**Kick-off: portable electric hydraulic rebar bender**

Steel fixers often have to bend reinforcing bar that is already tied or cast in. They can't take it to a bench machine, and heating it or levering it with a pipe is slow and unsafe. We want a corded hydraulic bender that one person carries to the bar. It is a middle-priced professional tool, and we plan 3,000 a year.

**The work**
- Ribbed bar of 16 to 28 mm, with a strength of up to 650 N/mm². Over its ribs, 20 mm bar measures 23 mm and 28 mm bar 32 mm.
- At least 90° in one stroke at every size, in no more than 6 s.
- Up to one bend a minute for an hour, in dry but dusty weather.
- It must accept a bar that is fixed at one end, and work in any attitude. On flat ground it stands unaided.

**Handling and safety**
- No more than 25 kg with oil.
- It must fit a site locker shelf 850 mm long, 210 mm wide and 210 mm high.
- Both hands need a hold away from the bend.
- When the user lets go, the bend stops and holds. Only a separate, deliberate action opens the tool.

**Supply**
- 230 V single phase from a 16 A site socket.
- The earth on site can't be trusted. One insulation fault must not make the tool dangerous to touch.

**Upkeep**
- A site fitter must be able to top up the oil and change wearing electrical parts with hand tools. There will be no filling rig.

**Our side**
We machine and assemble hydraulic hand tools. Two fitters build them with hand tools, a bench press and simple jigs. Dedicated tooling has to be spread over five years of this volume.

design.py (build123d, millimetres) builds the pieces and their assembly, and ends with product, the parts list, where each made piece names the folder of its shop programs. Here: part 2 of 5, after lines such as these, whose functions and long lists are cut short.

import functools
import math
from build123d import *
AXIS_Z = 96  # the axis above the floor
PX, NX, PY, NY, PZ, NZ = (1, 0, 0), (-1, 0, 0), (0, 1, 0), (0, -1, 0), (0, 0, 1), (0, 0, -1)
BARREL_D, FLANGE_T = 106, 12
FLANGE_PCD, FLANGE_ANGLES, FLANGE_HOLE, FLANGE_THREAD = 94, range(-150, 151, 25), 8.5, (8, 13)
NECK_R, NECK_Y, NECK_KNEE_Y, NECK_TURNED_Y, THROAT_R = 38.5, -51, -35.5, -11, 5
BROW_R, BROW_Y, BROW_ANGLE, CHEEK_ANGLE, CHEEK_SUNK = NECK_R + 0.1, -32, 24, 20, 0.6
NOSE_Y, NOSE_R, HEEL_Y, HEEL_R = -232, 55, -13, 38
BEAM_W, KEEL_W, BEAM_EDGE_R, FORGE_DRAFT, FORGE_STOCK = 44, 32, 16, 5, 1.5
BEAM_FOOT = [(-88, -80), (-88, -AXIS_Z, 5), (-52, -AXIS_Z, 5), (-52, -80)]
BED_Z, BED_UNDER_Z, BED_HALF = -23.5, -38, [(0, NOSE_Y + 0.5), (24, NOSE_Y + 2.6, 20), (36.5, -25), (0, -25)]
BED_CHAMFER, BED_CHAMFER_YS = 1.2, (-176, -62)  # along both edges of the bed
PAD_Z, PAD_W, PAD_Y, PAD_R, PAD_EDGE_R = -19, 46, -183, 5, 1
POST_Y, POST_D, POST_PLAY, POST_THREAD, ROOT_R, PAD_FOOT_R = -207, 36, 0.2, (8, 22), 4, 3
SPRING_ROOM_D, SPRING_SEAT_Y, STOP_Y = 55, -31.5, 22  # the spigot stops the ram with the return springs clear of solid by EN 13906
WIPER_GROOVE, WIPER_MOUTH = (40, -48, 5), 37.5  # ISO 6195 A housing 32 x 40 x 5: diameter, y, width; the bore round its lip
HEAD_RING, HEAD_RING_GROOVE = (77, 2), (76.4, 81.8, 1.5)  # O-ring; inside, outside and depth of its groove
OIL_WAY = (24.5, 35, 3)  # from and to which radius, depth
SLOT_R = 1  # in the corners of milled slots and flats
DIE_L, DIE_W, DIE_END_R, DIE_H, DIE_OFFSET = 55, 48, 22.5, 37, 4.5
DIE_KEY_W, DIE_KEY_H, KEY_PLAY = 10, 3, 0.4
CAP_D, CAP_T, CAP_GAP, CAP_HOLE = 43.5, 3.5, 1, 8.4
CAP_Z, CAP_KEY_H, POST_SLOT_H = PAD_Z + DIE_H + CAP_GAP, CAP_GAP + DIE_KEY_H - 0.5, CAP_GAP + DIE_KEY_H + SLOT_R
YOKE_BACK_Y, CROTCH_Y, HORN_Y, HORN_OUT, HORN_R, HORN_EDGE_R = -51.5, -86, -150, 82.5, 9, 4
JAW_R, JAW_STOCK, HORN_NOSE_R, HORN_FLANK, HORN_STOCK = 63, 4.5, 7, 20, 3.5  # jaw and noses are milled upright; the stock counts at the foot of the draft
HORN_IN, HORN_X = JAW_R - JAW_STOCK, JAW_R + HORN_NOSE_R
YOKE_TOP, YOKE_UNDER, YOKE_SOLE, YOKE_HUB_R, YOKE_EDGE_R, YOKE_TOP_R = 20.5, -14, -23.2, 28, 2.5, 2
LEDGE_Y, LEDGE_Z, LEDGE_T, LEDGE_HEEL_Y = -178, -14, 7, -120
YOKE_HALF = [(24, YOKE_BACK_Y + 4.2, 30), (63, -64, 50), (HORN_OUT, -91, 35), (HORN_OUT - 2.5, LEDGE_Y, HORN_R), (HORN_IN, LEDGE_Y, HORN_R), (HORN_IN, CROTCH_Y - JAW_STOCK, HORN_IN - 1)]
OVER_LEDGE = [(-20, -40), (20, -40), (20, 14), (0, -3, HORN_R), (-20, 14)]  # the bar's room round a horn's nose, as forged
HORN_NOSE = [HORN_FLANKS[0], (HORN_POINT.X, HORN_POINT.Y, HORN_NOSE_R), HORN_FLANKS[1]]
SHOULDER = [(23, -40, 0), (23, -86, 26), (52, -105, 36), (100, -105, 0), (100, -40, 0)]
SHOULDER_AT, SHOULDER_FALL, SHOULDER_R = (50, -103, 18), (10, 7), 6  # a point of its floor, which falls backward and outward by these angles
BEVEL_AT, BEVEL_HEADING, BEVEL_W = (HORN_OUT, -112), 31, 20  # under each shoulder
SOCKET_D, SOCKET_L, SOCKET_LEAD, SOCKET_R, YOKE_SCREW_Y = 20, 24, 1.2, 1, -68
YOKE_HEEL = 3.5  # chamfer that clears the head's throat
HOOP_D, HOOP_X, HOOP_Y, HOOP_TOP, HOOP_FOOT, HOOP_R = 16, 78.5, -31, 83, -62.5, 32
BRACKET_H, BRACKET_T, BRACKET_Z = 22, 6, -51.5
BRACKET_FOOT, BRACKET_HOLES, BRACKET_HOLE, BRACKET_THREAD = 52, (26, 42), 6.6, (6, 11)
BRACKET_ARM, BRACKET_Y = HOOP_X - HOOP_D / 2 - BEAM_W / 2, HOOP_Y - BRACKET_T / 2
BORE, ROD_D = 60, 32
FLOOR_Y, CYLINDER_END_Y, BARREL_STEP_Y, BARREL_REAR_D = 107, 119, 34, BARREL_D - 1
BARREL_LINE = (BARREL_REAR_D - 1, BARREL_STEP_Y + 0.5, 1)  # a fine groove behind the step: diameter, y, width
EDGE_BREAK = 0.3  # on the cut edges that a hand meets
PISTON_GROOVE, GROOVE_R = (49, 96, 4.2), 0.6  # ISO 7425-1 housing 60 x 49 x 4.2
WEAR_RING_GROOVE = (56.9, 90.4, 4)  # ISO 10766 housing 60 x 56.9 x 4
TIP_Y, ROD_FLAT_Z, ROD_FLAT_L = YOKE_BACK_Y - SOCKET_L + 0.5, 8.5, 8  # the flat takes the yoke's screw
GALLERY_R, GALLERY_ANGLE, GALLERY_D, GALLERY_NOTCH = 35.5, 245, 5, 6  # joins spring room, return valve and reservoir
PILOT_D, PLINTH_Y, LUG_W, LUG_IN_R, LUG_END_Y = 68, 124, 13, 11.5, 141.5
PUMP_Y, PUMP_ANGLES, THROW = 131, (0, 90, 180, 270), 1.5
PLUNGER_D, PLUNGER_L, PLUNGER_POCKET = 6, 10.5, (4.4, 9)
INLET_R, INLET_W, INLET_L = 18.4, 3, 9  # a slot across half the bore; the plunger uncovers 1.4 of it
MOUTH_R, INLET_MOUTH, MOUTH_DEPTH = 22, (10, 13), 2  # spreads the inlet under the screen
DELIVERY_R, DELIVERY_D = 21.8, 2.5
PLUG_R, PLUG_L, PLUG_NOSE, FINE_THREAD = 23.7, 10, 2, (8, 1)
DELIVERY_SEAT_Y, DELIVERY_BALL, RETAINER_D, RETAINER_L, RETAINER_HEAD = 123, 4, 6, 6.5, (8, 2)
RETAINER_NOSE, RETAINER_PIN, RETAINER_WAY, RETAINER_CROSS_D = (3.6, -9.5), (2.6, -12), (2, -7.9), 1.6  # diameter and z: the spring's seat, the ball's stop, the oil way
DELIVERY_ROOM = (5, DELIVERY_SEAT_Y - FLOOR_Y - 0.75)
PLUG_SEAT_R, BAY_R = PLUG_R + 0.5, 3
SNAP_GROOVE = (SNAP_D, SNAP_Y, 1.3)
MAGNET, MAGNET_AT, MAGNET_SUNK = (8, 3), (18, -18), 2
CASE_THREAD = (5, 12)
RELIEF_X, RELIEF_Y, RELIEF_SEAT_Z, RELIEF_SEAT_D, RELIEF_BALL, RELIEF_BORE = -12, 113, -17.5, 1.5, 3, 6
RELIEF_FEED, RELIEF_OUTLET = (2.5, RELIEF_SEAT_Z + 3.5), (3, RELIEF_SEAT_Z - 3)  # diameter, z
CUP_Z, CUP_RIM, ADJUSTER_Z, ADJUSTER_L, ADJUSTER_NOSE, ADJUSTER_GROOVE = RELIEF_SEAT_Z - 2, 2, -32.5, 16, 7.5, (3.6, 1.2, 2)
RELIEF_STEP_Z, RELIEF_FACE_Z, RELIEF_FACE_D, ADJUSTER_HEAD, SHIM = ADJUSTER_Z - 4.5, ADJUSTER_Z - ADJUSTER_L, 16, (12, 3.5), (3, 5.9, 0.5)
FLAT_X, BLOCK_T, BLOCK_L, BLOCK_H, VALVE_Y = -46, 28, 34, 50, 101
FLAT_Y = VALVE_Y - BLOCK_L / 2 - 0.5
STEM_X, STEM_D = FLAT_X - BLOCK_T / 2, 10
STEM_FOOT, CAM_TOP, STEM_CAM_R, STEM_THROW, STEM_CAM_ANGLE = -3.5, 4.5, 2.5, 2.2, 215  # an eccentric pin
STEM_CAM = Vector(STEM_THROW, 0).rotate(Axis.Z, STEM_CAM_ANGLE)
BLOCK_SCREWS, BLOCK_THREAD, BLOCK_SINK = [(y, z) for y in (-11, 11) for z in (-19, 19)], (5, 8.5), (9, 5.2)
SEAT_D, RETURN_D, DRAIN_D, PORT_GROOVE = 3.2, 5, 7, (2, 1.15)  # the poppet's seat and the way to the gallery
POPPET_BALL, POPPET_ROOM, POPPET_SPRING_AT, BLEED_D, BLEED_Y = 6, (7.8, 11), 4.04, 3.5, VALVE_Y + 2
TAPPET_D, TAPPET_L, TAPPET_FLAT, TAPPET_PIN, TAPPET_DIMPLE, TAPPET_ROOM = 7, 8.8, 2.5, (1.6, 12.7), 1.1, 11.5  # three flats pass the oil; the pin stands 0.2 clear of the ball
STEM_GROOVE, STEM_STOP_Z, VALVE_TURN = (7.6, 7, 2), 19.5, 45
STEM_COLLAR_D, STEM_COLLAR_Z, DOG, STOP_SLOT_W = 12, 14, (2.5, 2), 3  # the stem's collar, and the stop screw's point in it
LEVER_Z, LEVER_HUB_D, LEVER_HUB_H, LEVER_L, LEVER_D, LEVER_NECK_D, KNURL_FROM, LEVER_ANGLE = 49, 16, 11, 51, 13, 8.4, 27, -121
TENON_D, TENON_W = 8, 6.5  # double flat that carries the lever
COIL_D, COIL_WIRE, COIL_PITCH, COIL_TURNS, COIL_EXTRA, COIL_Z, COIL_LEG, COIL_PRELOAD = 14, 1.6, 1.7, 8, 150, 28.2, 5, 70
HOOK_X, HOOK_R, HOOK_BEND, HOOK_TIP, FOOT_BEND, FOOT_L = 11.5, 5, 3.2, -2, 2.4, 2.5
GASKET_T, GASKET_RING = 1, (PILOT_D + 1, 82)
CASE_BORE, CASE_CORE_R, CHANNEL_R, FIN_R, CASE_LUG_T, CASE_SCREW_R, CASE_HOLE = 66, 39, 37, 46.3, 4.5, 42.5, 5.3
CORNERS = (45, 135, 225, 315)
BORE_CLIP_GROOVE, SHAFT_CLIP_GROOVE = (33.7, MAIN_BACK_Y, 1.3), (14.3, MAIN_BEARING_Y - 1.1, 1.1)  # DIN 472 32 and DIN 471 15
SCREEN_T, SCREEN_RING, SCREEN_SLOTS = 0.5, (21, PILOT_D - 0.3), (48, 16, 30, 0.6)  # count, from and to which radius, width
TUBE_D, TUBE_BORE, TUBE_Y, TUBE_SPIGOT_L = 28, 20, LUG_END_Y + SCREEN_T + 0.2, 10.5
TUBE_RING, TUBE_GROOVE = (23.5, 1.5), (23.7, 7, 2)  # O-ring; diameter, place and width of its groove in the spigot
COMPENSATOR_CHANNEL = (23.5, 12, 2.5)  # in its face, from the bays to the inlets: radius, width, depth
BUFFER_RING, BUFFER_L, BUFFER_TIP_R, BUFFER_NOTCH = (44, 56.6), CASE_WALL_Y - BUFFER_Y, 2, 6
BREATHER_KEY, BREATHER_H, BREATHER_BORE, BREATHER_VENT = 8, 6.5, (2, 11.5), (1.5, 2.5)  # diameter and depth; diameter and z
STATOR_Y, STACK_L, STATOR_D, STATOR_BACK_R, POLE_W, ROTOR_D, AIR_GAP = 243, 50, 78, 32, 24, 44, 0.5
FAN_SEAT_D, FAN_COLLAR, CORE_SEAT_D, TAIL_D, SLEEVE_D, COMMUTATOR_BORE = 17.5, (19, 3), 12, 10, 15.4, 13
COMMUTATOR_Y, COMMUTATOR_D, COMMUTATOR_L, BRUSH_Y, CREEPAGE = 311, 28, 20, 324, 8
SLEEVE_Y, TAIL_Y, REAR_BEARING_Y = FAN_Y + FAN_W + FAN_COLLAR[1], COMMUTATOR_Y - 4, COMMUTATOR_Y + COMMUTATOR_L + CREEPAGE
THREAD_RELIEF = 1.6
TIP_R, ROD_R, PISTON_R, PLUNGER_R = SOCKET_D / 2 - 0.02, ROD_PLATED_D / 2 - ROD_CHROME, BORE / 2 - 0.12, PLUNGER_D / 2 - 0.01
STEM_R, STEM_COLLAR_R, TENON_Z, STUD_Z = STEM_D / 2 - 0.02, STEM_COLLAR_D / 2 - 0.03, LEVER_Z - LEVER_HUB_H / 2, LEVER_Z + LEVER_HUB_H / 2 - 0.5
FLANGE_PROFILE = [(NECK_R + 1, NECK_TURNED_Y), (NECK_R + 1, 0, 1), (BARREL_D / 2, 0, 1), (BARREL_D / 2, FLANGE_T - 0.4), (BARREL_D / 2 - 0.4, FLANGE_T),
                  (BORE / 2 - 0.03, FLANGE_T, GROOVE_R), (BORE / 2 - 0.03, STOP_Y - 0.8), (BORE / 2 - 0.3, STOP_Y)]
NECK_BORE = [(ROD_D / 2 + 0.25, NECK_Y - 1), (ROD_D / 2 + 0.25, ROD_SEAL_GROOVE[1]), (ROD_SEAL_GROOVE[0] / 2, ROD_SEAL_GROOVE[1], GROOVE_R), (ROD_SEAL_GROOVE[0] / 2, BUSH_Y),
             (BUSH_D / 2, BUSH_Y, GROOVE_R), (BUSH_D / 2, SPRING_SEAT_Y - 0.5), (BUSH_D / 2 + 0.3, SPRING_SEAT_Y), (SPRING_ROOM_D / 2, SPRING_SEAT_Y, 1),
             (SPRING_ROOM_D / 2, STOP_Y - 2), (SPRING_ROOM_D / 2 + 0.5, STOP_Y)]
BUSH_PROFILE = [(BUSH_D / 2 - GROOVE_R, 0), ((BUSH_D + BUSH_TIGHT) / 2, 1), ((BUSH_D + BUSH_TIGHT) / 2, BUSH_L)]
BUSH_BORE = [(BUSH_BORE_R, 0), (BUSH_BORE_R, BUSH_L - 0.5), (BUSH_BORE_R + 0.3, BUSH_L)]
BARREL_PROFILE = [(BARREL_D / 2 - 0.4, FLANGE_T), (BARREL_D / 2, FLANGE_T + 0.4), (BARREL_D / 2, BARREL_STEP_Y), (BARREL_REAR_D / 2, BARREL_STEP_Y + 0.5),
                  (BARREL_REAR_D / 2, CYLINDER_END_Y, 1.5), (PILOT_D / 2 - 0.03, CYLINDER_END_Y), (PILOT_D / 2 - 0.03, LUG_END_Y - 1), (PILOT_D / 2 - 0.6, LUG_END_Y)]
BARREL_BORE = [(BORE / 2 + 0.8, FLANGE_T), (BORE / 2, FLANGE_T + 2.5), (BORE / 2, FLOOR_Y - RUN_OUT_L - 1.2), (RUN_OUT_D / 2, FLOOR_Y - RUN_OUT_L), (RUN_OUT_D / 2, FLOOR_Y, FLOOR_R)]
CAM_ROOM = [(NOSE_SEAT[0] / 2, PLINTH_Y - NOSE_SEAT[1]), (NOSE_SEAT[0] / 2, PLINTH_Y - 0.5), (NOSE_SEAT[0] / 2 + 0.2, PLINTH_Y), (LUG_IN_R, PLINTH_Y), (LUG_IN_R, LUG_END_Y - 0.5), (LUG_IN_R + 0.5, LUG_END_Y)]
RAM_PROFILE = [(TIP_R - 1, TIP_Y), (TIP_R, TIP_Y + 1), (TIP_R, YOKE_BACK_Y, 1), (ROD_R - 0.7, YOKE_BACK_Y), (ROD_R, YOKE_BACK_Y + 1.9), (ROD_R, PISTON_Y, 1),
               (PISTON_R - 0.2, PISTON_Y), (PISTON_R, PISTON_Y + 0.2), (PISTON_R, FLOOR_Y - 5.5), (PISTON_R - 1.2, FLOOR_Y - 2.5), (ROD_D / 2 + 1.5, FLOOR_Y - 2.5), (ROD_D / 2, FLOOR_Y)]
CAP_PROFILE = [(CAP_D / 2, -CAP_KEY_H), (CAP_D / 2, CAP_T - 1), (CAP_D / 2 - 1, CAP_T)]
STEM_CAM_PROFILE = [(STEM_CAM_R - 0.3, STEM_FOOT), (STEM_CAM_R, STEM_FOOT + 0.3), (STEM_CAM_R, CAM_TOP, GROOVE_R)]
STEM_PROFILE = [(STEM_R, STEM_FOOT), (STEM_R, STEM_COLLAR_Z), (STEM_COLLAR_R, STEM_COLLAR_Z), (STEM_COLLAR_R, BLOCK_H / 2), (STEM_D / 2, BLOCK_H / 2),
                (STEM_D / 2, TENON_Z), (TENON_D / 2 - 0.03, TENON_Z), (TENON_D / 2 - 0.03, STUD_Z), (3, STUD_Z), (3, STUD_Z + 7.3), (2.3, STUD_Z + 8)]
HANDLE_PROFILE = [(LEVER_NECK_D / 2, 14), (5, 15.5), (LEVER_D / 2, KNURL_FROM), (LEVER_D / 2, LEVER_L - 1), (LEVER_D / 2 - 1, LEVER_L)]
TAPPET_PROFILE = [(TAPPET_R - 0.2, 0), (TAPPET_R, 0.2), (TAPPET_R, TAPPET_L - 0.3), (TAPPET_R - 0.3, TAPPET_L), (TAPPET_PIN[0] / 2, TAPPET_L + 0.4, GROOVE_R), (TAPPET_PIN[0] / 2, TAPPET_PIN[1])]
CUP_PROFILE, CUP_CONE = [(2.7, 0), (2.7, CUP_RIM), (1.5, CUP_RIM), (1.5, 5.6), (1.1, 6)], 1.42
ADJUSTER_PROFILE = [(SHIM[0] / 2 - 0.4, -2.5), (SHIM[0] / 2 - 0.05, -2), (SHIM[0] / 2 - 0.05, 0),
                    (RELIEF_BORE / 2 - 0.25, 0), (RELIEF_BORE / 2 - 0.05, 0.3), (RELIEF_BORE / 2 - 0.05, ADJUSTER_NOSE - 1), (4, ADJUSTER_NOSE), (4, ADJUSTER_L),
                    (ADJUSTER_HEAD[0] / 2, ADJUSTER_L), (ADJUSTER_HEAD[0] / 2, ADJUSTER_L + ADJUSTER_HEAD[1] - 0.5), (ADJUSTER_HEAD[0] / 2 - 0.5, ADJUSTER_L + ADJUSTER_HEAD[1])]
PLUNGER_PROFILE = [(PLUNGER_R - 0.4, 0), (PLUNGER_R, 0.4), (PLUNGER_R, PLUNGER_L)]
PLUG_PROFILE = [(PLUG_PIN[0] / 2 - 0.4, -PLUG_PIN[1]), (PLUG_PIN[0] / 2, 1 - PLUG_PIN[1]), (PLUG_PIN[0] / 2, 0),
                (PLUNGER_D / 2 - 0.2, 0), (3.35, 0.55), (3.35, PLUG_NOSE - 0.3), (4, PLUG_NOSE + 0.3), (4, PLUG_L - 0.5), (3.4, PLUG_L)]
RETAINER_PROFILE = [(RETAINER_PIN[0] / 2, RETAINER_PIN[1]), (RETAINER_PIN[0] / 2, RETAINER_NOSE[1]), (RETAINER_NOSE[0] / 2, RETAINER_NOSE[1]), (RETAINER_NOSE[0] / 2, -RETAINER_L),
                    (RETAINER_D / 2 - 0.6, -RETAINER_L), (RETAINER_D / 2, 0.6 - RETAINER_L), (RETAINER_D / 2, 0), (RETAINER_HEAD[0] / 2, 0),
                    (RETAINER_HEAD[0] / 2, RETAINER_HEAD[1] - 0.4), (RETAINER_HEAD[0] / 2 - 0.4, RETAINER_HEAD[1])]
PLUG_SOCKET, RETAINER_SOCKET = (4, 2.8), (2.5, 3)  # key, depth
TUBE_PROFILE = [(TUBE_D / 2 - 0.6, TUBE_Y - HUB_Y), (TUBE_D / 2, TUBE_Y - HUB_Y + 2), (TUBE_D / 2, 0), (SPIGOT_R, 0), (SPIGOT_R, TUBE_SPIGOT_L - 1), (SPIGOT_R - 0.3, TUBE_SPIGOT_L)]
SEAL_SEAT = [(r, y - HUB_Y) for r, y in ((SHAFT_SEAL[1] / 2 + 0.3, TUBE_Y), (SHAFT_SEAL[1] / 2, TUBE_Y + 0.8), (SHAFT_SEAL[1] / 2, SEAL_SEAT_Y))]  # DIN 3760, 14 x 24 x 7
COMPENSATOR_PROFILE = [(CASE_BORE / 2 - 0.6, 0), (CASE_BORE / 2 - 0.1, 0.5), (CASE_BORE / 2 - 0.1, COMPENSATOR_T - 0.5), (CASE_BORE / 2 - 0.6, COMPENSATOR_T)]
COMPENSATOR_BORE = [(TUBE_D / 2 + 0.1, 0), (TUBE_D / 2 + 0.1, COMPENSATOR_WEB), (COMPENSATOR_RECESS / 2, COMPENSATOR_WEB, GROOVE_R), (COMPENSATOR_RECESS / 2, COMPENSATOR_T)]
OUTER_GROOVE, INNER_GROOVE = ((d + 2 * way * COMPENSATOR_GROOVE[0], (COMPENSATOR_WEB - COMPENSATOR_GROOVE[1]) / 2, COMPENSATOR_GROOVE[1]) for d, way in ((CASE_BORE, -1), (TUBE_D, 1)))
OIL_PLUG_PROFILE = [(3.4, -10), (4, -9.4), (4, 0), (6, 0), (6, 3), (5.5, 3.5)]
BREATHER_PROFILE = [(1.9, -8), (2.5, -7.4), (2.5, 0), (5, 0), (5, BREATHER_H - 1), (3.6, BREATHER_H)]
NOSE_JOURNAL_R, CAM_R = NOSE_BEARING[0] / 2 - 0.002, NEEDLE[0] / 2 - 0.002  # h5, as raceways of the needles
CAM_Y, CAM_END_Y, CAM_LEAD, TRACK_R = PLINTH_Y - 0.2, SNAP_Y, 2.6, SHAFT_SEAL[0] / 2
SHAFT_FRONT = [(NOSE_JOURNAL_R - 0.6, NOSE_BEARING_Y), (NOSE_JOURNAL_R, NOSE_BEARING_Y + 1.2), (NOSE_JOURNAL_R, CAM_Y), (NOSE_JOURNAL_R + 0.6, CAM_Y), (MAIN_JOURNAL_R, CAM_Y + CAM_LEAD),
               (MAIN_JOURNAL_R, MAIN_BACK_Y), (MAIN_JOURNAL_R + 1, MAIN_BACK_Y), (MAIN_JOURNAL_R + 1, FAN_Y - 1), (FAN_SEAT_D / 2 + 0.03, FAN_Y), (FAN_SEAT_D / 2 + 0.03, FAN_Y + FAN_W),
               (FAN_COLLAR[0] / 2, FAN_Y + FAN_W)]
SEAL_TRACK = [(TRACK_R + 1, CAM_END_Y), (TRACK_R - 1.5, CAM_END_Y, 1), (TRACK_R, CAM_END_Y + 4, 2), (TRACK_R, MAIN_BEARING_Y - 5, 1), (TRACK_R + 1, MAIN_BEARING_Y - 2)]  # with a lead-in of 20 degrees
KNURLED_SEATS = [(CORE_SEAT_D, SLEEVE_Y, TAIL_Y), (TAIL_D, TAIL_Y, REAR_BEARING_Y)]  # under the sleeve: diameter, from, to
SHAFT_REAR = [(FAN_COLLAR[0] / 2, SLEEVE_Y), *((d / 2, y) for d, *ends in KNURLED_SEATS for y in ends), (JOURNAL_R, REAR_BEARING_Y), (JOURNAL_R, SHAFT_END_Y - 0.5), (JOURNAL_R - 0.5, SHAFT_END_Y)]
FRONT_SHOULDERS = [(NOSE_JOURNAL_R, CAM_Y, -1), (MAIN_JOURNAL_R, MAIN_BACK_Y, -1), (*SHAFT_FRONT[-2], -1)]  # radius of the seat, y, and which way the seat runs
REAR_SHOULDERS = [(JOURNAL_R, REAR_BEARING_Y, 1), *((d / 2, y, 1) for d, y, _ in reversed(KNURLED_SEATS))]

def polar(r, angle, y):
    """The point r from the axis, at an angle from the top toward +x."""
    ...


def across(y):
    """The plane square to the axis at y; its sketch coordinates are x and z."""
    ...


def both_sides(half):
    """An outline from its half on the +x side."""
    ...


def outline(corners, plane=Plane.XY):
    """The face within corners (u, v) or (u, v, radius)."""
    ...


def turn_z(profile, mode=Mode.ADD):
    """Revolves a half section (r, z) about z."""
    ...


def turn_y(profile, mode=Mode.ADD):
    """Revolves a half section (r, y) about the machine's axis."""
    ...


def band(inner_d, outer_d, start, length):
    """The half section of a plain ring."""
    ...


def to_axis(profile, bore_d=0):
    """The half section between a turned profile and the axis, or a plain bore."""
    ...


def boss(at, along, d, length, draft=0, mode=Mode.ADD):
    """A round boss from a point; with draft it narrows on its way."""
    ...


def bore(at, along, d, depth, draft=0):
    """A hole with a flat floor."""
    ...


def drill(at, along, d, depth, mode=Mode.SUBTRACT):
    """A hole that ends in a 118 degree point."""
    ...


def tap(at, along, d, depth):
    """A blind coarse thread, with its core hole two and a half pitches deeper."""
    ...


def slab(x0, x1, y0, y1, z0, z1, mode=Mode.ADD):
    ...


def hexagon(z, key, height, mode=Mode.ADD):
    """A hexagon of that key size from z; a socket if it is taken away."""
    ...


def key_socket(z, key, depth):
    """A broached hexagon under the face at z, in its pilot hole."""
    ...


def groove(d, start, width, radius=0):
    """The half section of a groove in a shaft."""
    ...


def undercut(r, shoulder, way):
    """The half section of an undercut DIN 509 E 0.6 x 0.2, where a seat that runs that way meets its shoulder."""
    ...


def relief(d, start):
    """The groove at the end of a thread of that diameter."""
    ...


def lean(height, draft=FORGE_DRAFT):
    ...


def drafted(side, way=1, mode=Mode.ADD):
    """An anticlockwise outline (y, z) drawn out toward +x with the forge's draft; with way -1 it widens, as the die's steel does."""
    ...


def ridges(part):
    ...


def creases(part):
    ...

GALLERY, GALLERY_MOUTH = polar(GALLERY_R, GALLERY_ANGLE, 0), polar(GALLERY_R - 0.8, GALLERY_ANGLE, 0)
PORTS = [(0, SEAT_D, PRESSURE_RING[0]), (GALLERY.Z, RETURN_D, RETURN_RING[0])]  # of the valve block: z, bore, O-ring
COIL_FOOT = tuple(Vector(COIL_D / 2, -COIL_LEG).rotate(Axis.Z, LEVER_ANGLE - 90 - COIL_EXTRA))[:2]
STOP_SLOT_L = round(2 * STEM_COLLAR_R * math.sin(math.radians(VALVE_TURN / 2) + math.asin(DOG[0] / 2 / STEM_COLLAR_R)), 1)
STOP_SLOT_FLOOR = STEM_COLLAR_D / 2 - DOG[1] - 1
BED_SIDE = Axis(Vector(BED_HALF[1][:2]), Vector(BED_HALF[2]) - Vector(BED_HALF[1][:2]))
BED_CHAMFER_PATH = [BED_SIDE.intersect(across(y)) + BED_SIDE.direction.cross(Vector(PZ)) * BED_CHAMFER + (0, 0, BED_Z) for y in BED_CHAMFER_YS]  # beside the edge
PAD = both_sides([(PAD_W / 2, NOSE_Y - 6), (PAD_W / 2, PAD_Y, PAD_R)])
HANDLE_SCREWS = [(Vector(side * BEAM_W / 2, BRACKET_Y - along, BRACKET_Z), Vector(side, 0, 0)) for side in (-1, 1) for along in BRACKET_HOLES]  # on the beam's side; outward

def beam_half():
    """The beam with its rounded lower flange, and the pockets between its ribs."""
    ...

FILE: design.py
def head_forging():
    """Drop forging, parted on the middle plane: flange, neck, pocketed beam with its bed, and the die post."""
    flange_r = BARREL_D / 2 + FORGE_STOCK
    on_pad, on_spigot, on_bed, on_flange = (FORGE_STOCK + lean(width) for width in (BEAM_W / 2, SPRING_ROOM_D / 2, NECK_R, flange_r))  # stock at the parting
    brow = [(0, NECK_Y - 15), (BROW_R - lean(BROW_Y - NECK_Y + 15, BROW_ANGLE), NECK_Y - 15), (BROW_R, BROW_Y, 14)]
    with BuildPart() as throat:
        drafted([(NOSE_Y - 20, PAD_Z + on_pad), (PAD_Y + 4, PAD_Z + on_pad), (PAD_Y + 14, BED_Z + on_bed), (NECK_Y - on_bed, BED_Z + on_bed, 6), (NECK_Y - on_bed, 60), (NOSE_Y - 20, 60)], -1)
    with BuildPart() as bed:  # it widens toward the neck, and its cheeks run up into the brow
        top = BED_Z + on_bed + 0.3
        drafted([(NOSE_Y - 20, BED_UNDER_Z), (0, BED_UNDER_Z), (0, top), (PAD_Y + 50, top), (PAD_Y + 20, -10), (NOSE_Y - 20, -10)])
        cheek = outline([*brow, (BROW_R, HEEL_Y), (0, HEEL_Y)], Plane((-CHEEK_SUNK, 0, 0)))
        extrude(cheek.rotate(Axis.Y, -CHEEK_ANGLE), 37, dir=Vector(NZ).rotate(Axis.Y, -CHEEK_ANGLE))
        extrude(outline(BED_HALF), AXIS_Z, both=True, mode=Mode.INTERSECT)
        fillet([e for e in ridges(bed.part) if e.center().X > 15 and e.center().Y < NECK_Y and e.center().Z < BED_UNDER_Z + 4], 2)
        with BuildPart():  # neck and spigot
            turn_y([*brow, (BROW_R, FLANGE_T), (BORE / 2, STOP_Y + 6), (0, STOP_Y + 6)])
            drafted([(NECK_Y - 30, -70), (STOP_Y + on_spigot, -70), (STOP_Y + on_spigot, 70), (NECK_Y - 30, 70)], mode=Mode.INTERSECT)
        turn_y([(NECK_R, FLANGE_T / 2), (NECK_R, NECK_KNEE_Y + 1.5, 4), (70, NECK_KNEE_Y - 2.5), (70, FLANGE_T / 2)], Mode.SUBTRACT)
        fillet([e for e in ridges(bed.part) if e.center().X > 26 and e.center().Y > NECK_KNEE_Y - 1 and e.center().Z < BED_UNDER_Z + 4], 1.5)
        with BuildPart():  # flange
            turn_y(band(0, 2 * flange_r, -20, 50))
            drafted([(-on_flange, -70), (FLANGE_T + on_flange, -70), (FLANGE_T + on_flange, 70), (-on_flange, 70)], mode=Mode.INTERSECT)
        fillet([e for e in bed.edges() if e.center().X > 10 and e.center().Y > -on_flange], 3)
    with BuildPart() as foot:
        extrude(outline(BEAM_FOOT, Plane.YZ), KEEL_W / 2, taper=FORGE_DRAFT)
        fillet(foot.faces().sort_by(Axis.X)[-1].edges().sort_by(Axis.Z)[:-1], 3)
    with BuildPart() as post:
        boss((0, POST_Y, BED_Z), PZ, POST_D + 2 * FORGE_STOCK, 60)
        drafted([(NOSE_Y - 10, -40), (PAD_Y, -40), (PAD_Y, CAP_Z + 3), (NOSE_Y - 10, CAP_Z + 3)], mode=Mode.INTERSECT)
        fillet([e for e in post.edges() if e.center().X > 10 and e.center().Z > CAP_Z], 3)
    with BuildPart() as forging:
        add([beam_half(), bed.part])
        fillet([e for e in creases(forging.part) if POST_Y < e.center().Y < NECK_Y and e.center().Z < BED_UNDER_Z + 4], 2.5)
        add(foot.part)
        add(throat.part, mode=Mode.SUBTRACT)
        add(post.part)
        fillet([e for e in creases(forging.part) if e.center().Y < PAD_Y and e.center().Z > PAD_Z], 3)
        mirror(about=Plane.YZ)
    return forging.part


def make_head():
    post_r = (POST_D - POST_PLAY) / 2
    with BuildPart() as above_bed:  # all but the pad and its post
        extrude(outline([(NOSE_Y - 5, BED_Z), (NECK_Y, BED_Z, THROAT_R), (NECK_Y, 50), (NOSE_Y - 5, 50)], Plane.YZ), 50, both=True)
        extrude(outline(PAD, Plane.XY.offset(BED_Z)), PAD_Z - BED_Z, mode=Mode.SUBTRACT)
        fillet(creases(above_bed.part), PAD_EDGE_R)
        fillet([e for e in above_bed.edges().group_by(Axis.Z)[0] if abs(e.center().X) < PAD_W and NOSE_Y < e.center().Y < PAD_Y + 1], PAD_FOOT_R)
        root = [(0, BED_Z), (post_r + ROOT_R + 0.05, BED_Z), (post_r + ROOT_R + 0.05, PAD_Z), (post_r, PAD_Z, ROOT_R), (post_r, CAP_Z - 1), (post_r - 1, CAP_Z), (0, CAP_Z)]
        revolve(outline(root, across(POST_Y)), Axis((0, POST_Y, 0), PZ), mode=Mode.SUBTRACT)
    with BuildPart() as chamfers:  # they run out at both ends
        start, end = BED_CHAMFER_PATH
        with BuildSketch(Plane((start + end) / 2 - (0, 0, 1.5 * BED_CHAMFER), x_dir=BED_SIDE.direction, z_dir=PZ)):
            SlotCenterToCenter((end - start).length, BED_CHAMFER)
        extrude(amount=2 * BED_CHAMFER, taper=-45)
        mirror(about=Plane.YZ)
    with BuildPart() as head:
        add(head_forging())
        add(above_bed.part, mode=Mode.SUBTRACT)
        add(chamfers.part, mode=Mode.SUBTRACT)
        turn_y([*FLANGE_PROFILE, (0, STOP_Y), (0, 40), (60, 40), (60, NECK_TURNED_Y)], Mode.SUBTRACT)
        key_slot = both_sides([(DIE_KEY_W / 2, -POST_SLOT_H, SLOT_R), (DIE_KEY_W / 2, 0)])
        extrude(Pos(0, POST_Y, CAP_Z) * outline(key_slot, Plane.YZ), POST_D, both=True, mode=Mode.SUBTRACT)
        tap((0, POST_Y, CAP_Z), NZ, *POST_THREAD)
        # rod bore with the seats of wiper, seal and bush, spring room and the oil way from there to the gallery
        turn_y(to_axis(NECK_BORE), Mode.SUBTRACT)
        turn_y(band(0, *WIPER_GROOVE), Mode.SUBTRACT)
        bore((0, WIPER_GROOVE[1], 0), NY, WIPER_MOUTH, WIPER_GROOVE[1] - NECK_Y + 1)
        inside, outside, depth = HEAD_RING_GROOVE
        turn_y(band(inside, outside, FLANGE_T - depth, depth), Mode.SUBTRACT)
        with BuildPart(mode=Mode.SUBTRACT) as oil_way:
            with BuildSketch(across(FLANGE_T - OIL_WAY[2])):
                with PolarLocations(sum(OIL_WAY[:2]) / 2, 1, 90 - GALLERY_ANGLE):
                    SlotCenterToCenter(OIL_WAY[1] - OIL_WAY[0], GALLERY_D)
            extrude(amount=STOP_Y, dir=PY)
            fillet(oil_way.edges().group_by(Axis.Y)[0], SLOT_R)
        with BuildSketch(across(0)):
            with Locations([(p.X, p.Z) for p in (polar(FLANGE_PCD / 2, a, 0) for a in FLANGE_ANGLES)]):
                Circle(FLANGE_HOLE / 2)
        extrude(amount=FLANGE_T, dir=PY, mode=Mode.SUBTRACT)
        for place, outward in HANDLE_SCREWS:
            tap(place, -outward, *BRACKET_THREAD)
    return head.part


def make_guide_bush():
    """Bears the rod's side load, and shuts the rod seal in."""
    with BuildPart() as bush:
        turn_z(BUSH_PROFILE + BUSH_BORE[::-1])
    return bush.part


def die_oval():
    """The die's four arcs, anticlockwise: start, middle and end of each."""
    a, b, reach = DIE_W / 2, DIE_L / 2, DIE_L / 2 - DIE_END_R
    behind = (reach ** 2 - (a - DIE_END_R) ** 2) / (2 * (a - DIE_END_R))  # a flank's centre lies so far beyond the middle
    x, y, _ = Vector(0, reach) + Vector(behind, reach).normalized() * DIE_END_R
    points = [(u, v - DIE_OFFSET) for u, v in ((x, -y), (a, 0), (x, y), (0, b), (-x, y), (-a, 0), (-x, -y), (0, -b), (x, -y))]
    return [points[k:k + 3] for k in (0, 2, 4, 6)]


def make_die():
    r = POST_D / 2
    with BuildPart() as die:
        with BuildSketch():
            with BuildLine():
                for arc in die_oval():
                    ThreePointArc(*arc)
            make_face()
        extrude(amount=DIE_H)
        chamfer(die.edges().filter_by(GeomType.CIRCLE), 0.5)
        turn_z(to_axis([(r + ROOT_R, 0), (r, ROOT_R), (r, DIE_H - 0.5), (r + 0.5, DIE_H)]), Mode.SUBTRACT)
        slab(-DIE_W, DIE_W, -DIE_KEY_W / 2, DIE_KEY_W / 2, DIE_H - DIE_KEY_H, DIE_H, Mode.SUBTRACT)
    return die.part


def make_die_cap():
    """Its key lies in the slots of post and die, and holds the die either way round."""
    with BuildPart() as cap:
        turn_z(to_axis(CAP_PROFILE, CAP_HOLE))
        with BuildSketch():
            with GridLocations(0, CAP_D + DIE_KEY_W - KEY_PLAY, 1, 2):
                Rectangle(2 * CAP_D, CAP_D)
        extrude(amount=-CAP_KEY_H, mode=Mode.SUBTRACT)
    return cap.part


def under_yoke(rise=0, blend=10):
    """All that lies under the yoke as it is forged; raised by the radius of its edge, it reaches to the parting."""
    sole, arm, ledge = YOKE_SOLE - FORGE_STOCK + rise, YOKE_UNDER + rise, LEDGE_Z - LEDGE_T + rise
    with BuildPart() as under:
        bevel = [(-3, arm), (rise / 2, arm, blend / 2), (BEVEL_W, arm + BEVEL_W - rise / 2), (BEVEL_W, arm - 1), (-3, arm - 1)]
        extrude(Pos(BEVEL_AT) * Rot(0, 0, BEVEL_HEADING) * outline(bevel, across(-8)), -HORN_OUT)
        mirror(about=Plane.YZ)
        side = [(0, -60), (0, arm), (LEDGE_HEEL_Y, arm, blend), (LEDGE_HEEL_Y - 13, ledge, blend), (LEDGE_Y - 50, ledge), (LEDGE_Y - 50, -60)]
        extrude(outline(side, Plane.YZ), HORN_OUT + 50, both=True)
        keel = both_sides([(25, sole, 1.4 * blend), (42, arm, blend), (46, arm), (46, arm + 1)])
        extrude(outline(keel, across(0)), 50 - LEDGE_Y, mode=Mode.SUBTRACT)
    return under.part


def yoke_forging():
    """Drop forging; its parting is cranked along the lower edge."""
    foot = YOKE_SOLE - FORGE_STOCK - 0.5
    floor = Plane(SHOULDER_AT).rotated((-SHOULDER_FALL[0], SHOULDER_FALL[1], 0))
    with BuildPart() as over_shoulders:
        extrude(outline(SHOULDER, Plane.XY.offset(YOKE_HUB_R)), YOKE_UNDER - YOKE_TOP, taper=10)
        split(bisect_by=floor)
        fillet(over_shoulders.faces().filter_by(floor).edges(), SHOULDER_R)
        mirror(about=Plane.YZ)
    with BuildPart() as over_ledges:
        extrude(outline(OVER_LEDGE, Plane((HORN_X, HORN_Y - HORN_STOCK, LEDGE_Z))), YOKE_HUB_R - LEDGE_Z + 2, taper=-FORGE_DRAFT)
        fillet([e for e in over_ledges.edges().group_by(Axis.Z)[0] if HORN_IN - 5 < e.center().X < HORN_OUT + 5], YOKE_TOP_R)
        mirror(about=Plane.YZ)
    with BuildPart() as forging:
        extrude(outline(both_sides(YOKE_HALF)[::-1], Plane.XY.offset(foot)), YOKE_HUB_R - foot + 1, taper=FORGE_DRAFT)
        add(over_ledges.part, mode=Mode.SUBTRACT)
        fillet([e for e in ridges(forging.part) if YOKE_SOLE < e.center().Z < YOKE_TOP], HORN_EDGE_R)
        with BuildSketch(across(0)) as crown:
            Rectangle(4 * HORN_OUT, 2 * YOKE_TOP)
            Circle(YOKE_HUB_R)
            fillet([v for v in crown.vertices() if abs(v.X) < YOKE_HUB_R and v.Y > 0], 12)
            Rectangle(4 * HORN_OUT, 2 * YOKE_TOP, align=(Align.CENTER, Align.MAX))
        extrude(amount=1 - LEDGE_Y, dir=NY, mode=Mode.INTERSECT)
        add([over_shoulders.part, under_yoke()], mode=Mode.SUBTRACT)
        fillet([e for e in ridges(forging.part) if e.center().Z < 0], YOKE_EDGE_R)
        fillet([e for e in ridges(forging.part) if e.center().Z > 0], YOKE_TOP_R)
    return forging.part


def make_yoke():
    """Its sole slides over the bed and keeps the horns level. The rod's shoulder bears on its back, and the tip centres it."""
    r = SOCKET_D / 2
    with BuildPart() as round_noses:
        (outer, _), _, (inner, _) = HORN_NOSE
        extrude(outline([*HORN_NOSE, (inner - 8, HORN_Y), (inner, LEDGE_Y), (outer, LEDGE_Y), (outer + 8, HORN_Y)], Plane.XY.offset(LEDGE_Z)), YOKE_HUB_R - LEDGE_Z)
        fillet(round_noses.edges().group_by(Axis.Z)[0], YOKE_TOP_R)
        mirror(about=Plane.YZ)
    with BuildPart() as yoke:
        add(yoke_forging())
        add(round_noses.part, mode=Mode.SUBTRACT)
        bore((0, CROTCH_Y - JAW_R, -YOKE_HUB_R), PZ, 2 * JAW_R, 2 * YOKE_HUB_R + 1)
        milled = [(LEDGE_HEEL_Y, YOKE_SOLE), (YOKE_BACK_Y - YOKE_HEEL, YOKE_SOLE), (YOKE_BACK_Y, YOKE_SOLE + YOKE_HEEL), (YOKE_BACK_Y, 40), (0, 40), (0, -40), (LEDGE_HEEL_Y, -40)]
        extrude(outline(milled, Plane.YZ), HORN_OUT, both=True, mode=Mode.SUBTRACT)
        turn_y(to_axis([(r, YOKE_BACK_Y - SOCKET_L, SOCKET_R), (r, YOKE_BACK_Y - SOCKET_LEAD), (r + SOCKET_LEAD, YOKE_BACK_Y)]), Mode.SUBTRACT)
        bore((0, YOKE_SCREW_Y, 0), PZ, 5, YOKE_HUB_R + 1)
    return yoke.part


def make_handle_hoop():
    with BuildPart() as hoop:
        with BuildLine(Plane.XZ):
            FilletPolyline((-HOOP_X, HOOP_FOOT), (-HOOP_X, HOOP_TOP), (HOOP_X, HOOP_TOP), (HOOP_X, HOOP_FOOT), radius=HOOP_R)
        with BuildSketch(Plane((-HOOP_X, 0, HOOP_FOOT))):
            Circle(HOOP_D / 2)
        sweep()
        chamfer(hoop.edges().group_by(Axis.Z)[0], 1)
    return hoop.part


def make_handle_bracket():
    """Flat arm between a leg of the hoop and its foot."""
    with BuildPart() as bracket:
        with BuildSketch(across(0)):
            Rectangle(BRACKET_ARM, BRACKET_H, align=(Align.MIN, Align.CENTER))
        extrude(amount=BRACKET_T, dir=PY)
    return bracket.part


def make_bracket_foot():
    """Welded to the bracket's front, and screwed to the side of the beam."""
    with BuildPart() as foot:
        with BuildSketch(Plane.YZ):
            Rectangle(BRACKET_FOOT, BRACKET_H, align=(Align.MAX, Align.CENTER))
        extrude(amount=BRACKET_T)
        fillet(foot.edges().filter_by(Axis.X).group_by(Axis.Y)[0], BRACKET_T)
        for along in BRACKET_HOLES:
            bore((0, -along, 0), PX, BRACKET_HOLE, BRACKET_T)
    return foot.part

# ---- Cylinder, ram and return valve ----

def make_cylinder():
    """Tempered bar: the barrel, with the four lugs of the pump standing on its floor. The drillings are"""
    r, (fine_d, fine_pitch) = BARREL_D / 2, FINE_THREAD
    with BuildPart() as element:  # the rooms of one plunger: bore, plug's seat and thread, inlet, delivery valve
        boss((0, PUMP_Y, LUG_IN_R - 2), PZ, PLUNGER_D, PLUG_R)
        drill((0, PUMP_Y, r), NZ, fine_d - fine_pitch, r - PLUG_SEAT_R, Mode.ADD)
        boss((0, PUMP_Y, PLUG_R + PLUG_NOSE), PZ, fine_d, PLUG_L)
        with BuildSketch(across(LUG_END_Y)):
            with Locations((0, INLET_R)):
                SlotOverall(INLET_L, INLET_W)
        extrude(amount=LUG_END_Y - PUMP_Y)
        with BuildSketch(across(LUG_END_Y)):
            with Locations((0, MOUTH_R)):
                RectangleRounded(*INLET_MOUTH, BAY_R)
        extrude(amount=MOUTH_DEPTH)
        boss((0, FLOOR_Y, DELIVERY_R), PY, DELIVERY_D, PUMP_Y - FLOOR_Y)
        drill((0, FLOOR_Y, DELIVERY_R), PY, *DELIVERY_ROOM, Mode.ADD)
        boss((0, FLOOR_Y, DELIVERY_R), PY, RETAINER_D, RETAINER_L + 1)
    with BuildPart() as cylinder:
        turn_y(to_axis(BARREL_PROFILE))
        turn_y(groove(*BARREL_LINE), Mode.SUBTRACT)
        chamfer(cylinder.edges().filter_by(GeomType.CIRCLE).sort_by_distance((BARREL_REAR_D / 2, sum(BARREL_LINE[1:]), 0))[0], EDGE_BREAK)
        turn_y([(0, FLANGE_T), *BARREL_BORE, (0, FLOOR_Y)], Mode.SUBTRACT)
        turn_y(to_axis(CAM_ROOM), Mode.SUBTRACT)
        turn_y(band(0, *SNAP_GROOVE), Mode.SUBTRACT)
        with BuildSketch(across(PLINTH_Y)):  # the oil stands between the lugs
            with GridLocations(r + LUG_W, r + LUG_W, 2, 2):
                RectangleRounded(r, r, BAY_R)
        extrude(amount=LUG_END_Y - PLINTH_Y, dir=PY, mode=Mode.SUBTRACT)
        add([element.part.rotate(Axis.Y, angle) for angle in PUMP_ANGLES], mode=Mode.SUBTRACT)
        bore((MAGNET_AT[0], PLINTH_Y, MAGNET_AT[1]), NY, MAGNET[0] + 0.2, MAGNET_SUNK)
        bore((GALLERY.X, FLANGE_T, GALLERY.Z), PY, GALLERY_D, CYLINDER_END_Y - FLANGE_T)
        bore(GALLERY_MOUTH + (0, CYLINDER_END_Y, 0), PY, GALLERY_NOTCH, PLINTH_Y - CYLINDER_END_Y)
        # flat for the valve block, with the poppet's room and the return port
        slab(-r, FLAT_X, FLAT_Y, CYLINDER_END_Y, -r, r, Mode.SUBTRACT)
        bore((FLAT_X, VALVE_Y, 0), PX, *POPPET_ROOM)
        bore((FLAT_X, BLEED_Y, 0), PX, BLEED_D, -FLAT_X - BORE / 2)
        bore((FLAT_X, VALVE_Y, GALLERY.Z), PX, RETURN_D, GALLERY.X - FLAT_X)
        # relief valve
        seat = Vector(RELIEF_X, RELIEF_Y, RELIEF_SEAT_Z)
        bore(seat, NZ, RELIEF_BORE, r)
        bore((RELIEF_X, RELIEF_Y, RELIEF_SEAT_Z), PZ, RELIEF_SEAT_D, RELIEF_FEED[1] - RELIEF_SEAT_Z)
        drill((RELIEF_X, RELIEF_Y, -r), PZ, fine_d - fine_pitch, r + RELIEF_STEP_Z)
        bore((RELIEF_X, RELIEF_Y, RELIEF_STEP_Z - THREAD_RELIEF), NZ, fine_d, r)
        with BuildSketch(Plane.XY.offset(RELIEF_FACE_Z)):
            with Locations((RELIEF_X, RELIEF_Y + 5)):
                SlotCenterToCenter(10, RELIEF_FACE_D, rotation=90)
        extrude(amount=-r, mode=Mode.SUBTRACT)
        drill((RELIEF_X, FLOOR_Y, RELIEF_FEED[1]), PY, RELIEF_FEED[0], RELIEF_Y - FLOOR_Y + 1)
        bore((RELIEF_X, PLINTH_Y, RELIEF_OUTLET[1]), NY, RELIEF_OUTLET[0], PLINTH_Y - RELIEF_Y)
        for y, z in BLOCK_SCREWS:
            tap((FLAT_X, VALVE_Y + y, z), PX, *BLOCK_THREAD)
        for angle in FLANGE_ANGLES:
            tap(polar(FLANGE_PCD / 2, angle, FLANGE_T), PY, *FLANGE_THREAD)
        for angle in CORNERS:
            tap(polar(CASE_SCREW_R, angle, CYLINDER_END_Y), NY, *CASE_THREAD)
    return cylinder.part


def make_ram():
    """Rod and piston in one. The boss on its back rests on the floor, between the heads of the delivery valves."""
    with BuildPart() as ram:
        turn_y(to_axis(RAM_PROFILE))
        turn_y(groove(*PISTON_GROOVE, GROOVE_R), Mode.SUBTRACT)
        turn_y(groove(*WEAR_RING_GROOVE), Mode.SUBTRACT)
        slab(-TIP_R, TIP_R, YOKE_SCREW_Y - ROD_FLAT_L / 2, YOKE_SCREW_Y + ROD_FLAT_L / 2, ROD_FLAT_Z, TIP_R, Mode.SUBTRACT)
    return ram.part


def make_valve_block():
    """Origin on the stem's axis, level with the pressure port. The drillings are"""
    face, top = BLOCK_T / 2, BLOCK_H / 2
    with BuildPart() as block:
        Box(BLOCK_T, BLOCK_L, BLOCK_H)
        drill((0, 0, top), NZ, DRAIN_D, top - GALLERY.Z + 2)
        drill((0, 0, top), NZ, STEM_D, top - STEM_FOOT + 1.5)
        turn_z(to_axis([(STEM_D / 2, STEM_COLLAR_Z - 2.7), (STEM_COLLAR_D / 2, STEM_COLLAR_Z - 1), (STEM_COLLAR_D / 2, top)]), Mode.SUBTRACT)
        for z, d, ring in PORTS:
            bore((face, 0, z), NX, d, face)
            with BuildSketch(Plane((face, 0, z), z_dir=NX)):
                Circle(ring / 2 + PORT_GROOVE[0] - 0.2)
                Circle(ring / 2 - 0.2, mode=Mode.SUBTRACT)
            extrude(amount=PORT_GROOVE[1], mode=Mode.SUBTRACT)
        for y, z in BLOCK_SCREWS:
            bore((-face, y, z), PX, BLOCK_THREAD[0] + 0.5, BLOCK_T)
            bore((-face, y, z), PX, *BLOCK_SINK)
        drill((-face, 0, 0), PX, TAPPET_D, face + TAPPET_ROOM)
        bore((-face, 0, 0), PX, FINE_THREAD[0], face - 3)
        bore((-face, 0, STEM_STOP_Z), PX, 4, face)
        drill((*COIL_FOOT, top), NZ, COIL_WIRE + 0.4, FOOT_L + 1)
    return block.part


def make_valve_stem():
    """Its eccentric pin drives the tappet, which pushes the ball off its seat; a slot for the stop screw holds it in and ends its turn."""
    with BuildPart() as stem:
        turn_z(to_axis(STEM_PROFILE))
        turn_z(groove(*STEM_GROOVE), Mode.SUBTRACT)
        turn_z(groove(*relief(6, STUD_Z)), Mode.SUBTRACT)
        revolve(Pos(STEM_CAM) * outline(to_axis(STEM_CAM_PROFILE, 2 * STEM_D), Plane.XZ), Axis(STEM_CAM, PZ), mode=Mode.SUBTRACT)
        with BuildSketch(Plane.YZ.rotated((0, 0, 180 - VALVE_TURN / 2)).offset(STOP_SLOT_FLOOR)):
            with Locations((0, STEM_STOP_Z)):
                SlotOverall(STOP_SLOT_L, STOP_SLOT_W)
        extrude(amount=STEM_D, mode=Mode.SUBTRACT)
        with BuildSketch(Plane.XY.offset(TENON_Z)):
            with PolarLocations(TENON_W / 2 + 1.97, 2, LEVER_ANGLE):
                Rectangle(4, STEM_D)
        extrude(amount=LEVER_HUB_H, mode=Mode.SUBTRACT)
    return stem.part


def make_valve_lever():
    """Ball hub and knurled handle, along +x."""
    ball = LEVER_HUB_D / 2
    with BuildPart() as lever:
        revolve(outline(to_axis([(LEVER_NECK_D / 2, 0), *HANDLE_PROFILE]), Plane.YX), Axis.X)
        Sphere(ball, rotation=(0, 0, 180))
        slab(-ball, ball, -ball, ball, LEVER_HUB_H / 2, ball, Mode.SUBTRACT)
        slab(-ball, ball, -ball, ball, -ball, -LEVER_HUB_H / 2, Mode.SUBTRACT)
        with BuildSketch():
            Circle(TENON_D / 2)
            Rectangle(TENON_W, LEVER_HUB_D, mode=Mode.INTERSECT)
        extrude(amount=ball, both=True, mode=Mode.SUBTRACT)
    return lever.part


def lever_wire():
    """Centre lines of the lever spring's leg, coils and hook."""
    hook_z = LEVER_Z + HOOK_R + 0.3
    coil = Edge.make_helix(COIL_PITCH, COIL_PITCH * (COIL_TURNS + COIL_EXTRA / 360), COIL_D / 2, (0, 0, COIL_Z)).rotate(Axis.Z, -90 - COIL_EXTRA)
    knee, elbow = Vector(*COIL_FOOT, COIL_Z).rotate(Axis.Z, -LEVER_ANGLE), coil @ 1 + (HOOK_X, 0, 0)
    foot = FilletPolyline((knee.X, knee.Y, BLOCK_H / 2 - FOOT_L), knee, coil @ 0, radius=FOOT_BEND)
    hook = FilletPolyline(coil @ 1, elbow, (elbow.X, HOOK_R, elbow.Z), (elbow.X, HOOK_R, hook_z), (elbow.X, HOOK_TIP, hook_z), radius=HOOK_BEND)
    return foot, coil, hook


def make_lever_spring():
    """Torsion spring that shuts the valve: one leg stands in the block, the other hooks round the lever, which lies along +x."""
    foot, coil, hook = lever_wire()
    path = Wire([*foot.edges(), *(coil.trim(k / 32, (k + 1) / 32) for k in range(32)), *hook.edges()])
    with BuildPart() as spring:
        with BuildSketch(Plane(path @ 0, z_dir=path % 0)):
            Circle(COIL_WIRE / 2)
        sweep(path=path)
    return spring.part


def make_tappet():
    """Slides in the block between cam and ball, and takes the cam's side thrust."""
    with BuildPart() as tappet:
        turn_z(to_axis(TAPPET_PROFILE))
        drill((0, 0, TAPPET_PIN[1] + 1), NZ, TAPPET_DIMPLE, 1)  # the ball bears on its rim
        with BuildSketch():
            with PolarLocations(TAPPET_FLAT + TAPPET_D / 2, 3):
                Rectangle(TAPPET_D, TAPPET_D)
        extrude(amount=TAPPET_PIN[1], mode=Mode.SUBTRACT)
    return tappet.part


def make_relief_cup():
    """Centres the relief ball on the spring."""
    with BuildPart() as cup:
        turn_z([(0, CUP_CONE), (CUP_CONE, 0), *to_axis(CUP_PROFILE)[1:]])
    return cup.part


def make_relief_adjuster():
    """M8 x 1 screw whose nose carries an O-ring, the shim and the relief spring. Its head is drawn tight on the cylinder, so the setting cannot be wound up."""
    with BuildPart() as adjuster:
        turn_z(to_axis(ADJUSTER_PROFILE))
        turn_z(groove(*ADJUSTER_GROOVE), Mode.SUBTRACT)
        turn_z(groove(*relief(FINE_THREAD[0], ADJUSTER_L - THREAD_RELIEF)), Mode.SUBTRACT)
        key_socket(ADJUSTER_PROFILE[-1][1], *PLUG_SOCKET)
    return adjuster.part


# ---- Pump and reservoir ----

def make_plunger():
    """The sharp rim of its open end covers the inlet."""
    with BuildPart() as plunger:
        turn_z(to_axis(PLUNGER_PROFILE))
        bore((0, 0, PLUNGER_L), NZ, *PLUNGER_POCKET)
    return plunger.part


def make_plunger_plug():
    """M8 x 1; its cone seals on the edge of the plunger bore."""
    with BuildPart() as plug:
        turn_z(to_axis(PLUG_PROFILE))
        key_socket(PLUG_L, *PLUG_SOCKET)
    return plug.part


def make_valve_retainer():
    """Hollow M6 screw that backs the delivery valve's spring and stops the ball's lift; the oil passes through it."""
    way_d, way_z = RETAINER_WAY
    with BuildPart() as retainer:
        turn_z(to_axis(RETAINER_PROFILE))
        turn_z(groove(*relief(RETAINER_D, -THREAD_RELIEF)), Mode.SUBTRACT)
        key_socket(RETAINER_HEAD[1], *RETAINER_SOCKET)
        drill((0, 0, 0), NZ, way_d, -way_z)
        bore((0, -RETAINER_D / 2, way_z), PY, RETAINER_CROSS_D, RETAINER_D)
    return retainer.part


def make_case_gasket():
    with BuildPart() as gasket:
        turn_y(band(*GASKET_RING, 0, GASKET_T))
        bore(GALLERY_MOUTH, PY, GALLERY_NOTCH, GASKET_T)
        for angle in CORNERS:
            bore(polar(CASE_SCREW_R, angle, 0), PY, CASE_HOLE, GASKET_T)
    return gasket.part


def make_inlet_screen():
    count, inner, outer, width = SCREEN_SLOTS
    with BuildPart() as screen:
        turn_z(band(*SCREEN_RING, 0, SCREEN_T))
        with BuildSketch():
            with PolarLocations((inner + outer) / 2, count):
                Rectangle(outer - inner, width)
        extrude(amount=SCREEN_T, mode=Mode.SUBTRACT)
    return screen.part


def make_shaft_tube():
    """Pressed into the hub of the pump case, round the shaft; it carries the shaft seal, and the compensator slides on it."""
    with BuildPart() as tube:
        turn_z(to_axis(TUBE_PROFILE, TUBE_BORE))
        turn_z(groove(*TUBE_GROOVE), Mode.SUBTRACT)
        turn_z(to_axis(SEAL_SEAT), Mode.SUBTRACT)
    return tube.part


def make_compensator():
    """Floating ring piston between oil and air. The air makes it follow the oil that the rod takes out; with a plug open, it stays where it is.
    The channel in its face feeds the inlets even when it lies on the screen."""
    r, width, depth = COMPENSATOR_CHANNEL
    with BuildPart() as piston:
        turn_z(COMPENSATOR_PROFILE + COMPENSATOR_BORE[::-1])
        turn_z(groove(*OUTER_GROOVE), Mode.SUBTRACT)
        turn_z(band(0, *INNER_GROOVE), Mode.SUBTRACT)
        turn_z([(r + across_r, *rest) for across_r, *rest in both_sides([(width / 2, 0), (width / 2, depth, SLOT_R)])], Mode.SUBTRACT)
    return piston.part


def make_compensator_buffer():
    """Microcellular polyurethane, about 45 N/mm. It meets the case's wall when the reservoir is full, so that surplus oil leaves by the loose filler plug;
    hot oil squeezes it. The air passes through the notches in its tip."""
    (inner, outer), draft = (d / 2 for d in BUFFER_RING), lean(BUFFER_L, 1)
    with BuildPart() as buffer:
        turn_z([(inner, 0), (outer, 0), (outer - draft, BUFFER_L, BUFFER_TIP_R), (inner + draft, BUFFER_L, BUFFER_TIP_R)])
        bore((0, -CASE_BORE / 2, BUFFER_L + 0.5), PY, BUFFER_NOTCH, CASE_BORE)
    return buffer.part


def make_oil_plug():
    """M8 x 1 socket plug."""
    with BuildPart() as plug:
        turn_z(to_axis(OIL_PLUG_PROFILE))
        turn_z(groove(*relief(FINE_THREAD[0], -THREAD_RELIEF)), Mode.SUBTRACT)
        key_socket(OIL_PLUG_PROFILE[-1][1], *PLUG_SOCKET)
    return plug.part


def make_breather():
    """M5 vent of the air room behind the compensator; it opens to the far side."""
    with BuildPart() as breather:
        turn_z(to_axis(BREATHER_PROFILE))
        hexagon(-2 * BREATHER_H, BREATHER_KEY, 3 * BREATHER_H, Mode.INTERSECT)
        turn_z(groove(*relief(5, -THREAD_RELIEF)), Mode.SUBTRACT)
        drill((0, 0, BREATHER_PROFILE[0][1]), PZ, *BREATHER_BORE)
        bore((0, 0, BREATHER_VENT[1]), PY, BREATHER_VENT[0], BREATHER_KEY)
    return breather.part


# ---- Universal motor ----

def make_armature_shaft():
    """Its front end is the pump's eccentric, which stands toward +z behind a cone that leads it into its bearing. The seats of fan and insulation are knurled."""
    with BuildPart() as shaft:
        turn_y(to_axis(SHAFT_FRONT + SHAFT_REAR))
        turn_y(SEAL_TRACK, Mode.SUBTRACT)
        turn_y(groove(*SHAFT_CLIP_GROOVE), Mode.SUBTRACT)
        for shoulder in FRONT_SHOULDERS + REAR_SHOULDERS:
            turn_y(undercut(*shoulder), Mode.SUBTRACT)
        revolve(outline(groove(2 * CAM_R, CAM_Y - 1, CAM_END_Y - CAM_Y + 2, GROOVE_R), Plane.XY.offset(THROW)), Axis((0, 0, THROW), PY), mode=Mode.SUBTRACT)
    return shaft.part


def make_shaft_sleeve():
    """The second insulation, moulded between core and shaft; it runs on under the commutator and beyond it. z counts from the core's front."""
    r, tail, step = SLEEVE_D / 2, COMMUTATOR_BORE / 2 - 0.03, COMMUTATOR_Y - STATOR_Y
    with BuildPart() as sleeve:
        turn_z(to_axis([(r - 0.2, SLEEVE_Y - STATOR_Y), (r, 0), (r, STACK_L), (r - 0.2, step), (tail, step), (tail, step + COMMUTATOR_L), (tail - 0.2, REAR_BEARING_Y - STATOR_Y - 1)], TAIL_D))
        bore((0, 0, SLEEVE_Y - STATOR_Y), PZ, CORE_SEAT_D, TAIL_Y - SLEEVE_Y)
        for d, y, _ in KNURLED_SEATS:
            turn_z(undercut(d / 2, y - STATOR_Y, 1))
    return sleeve.part
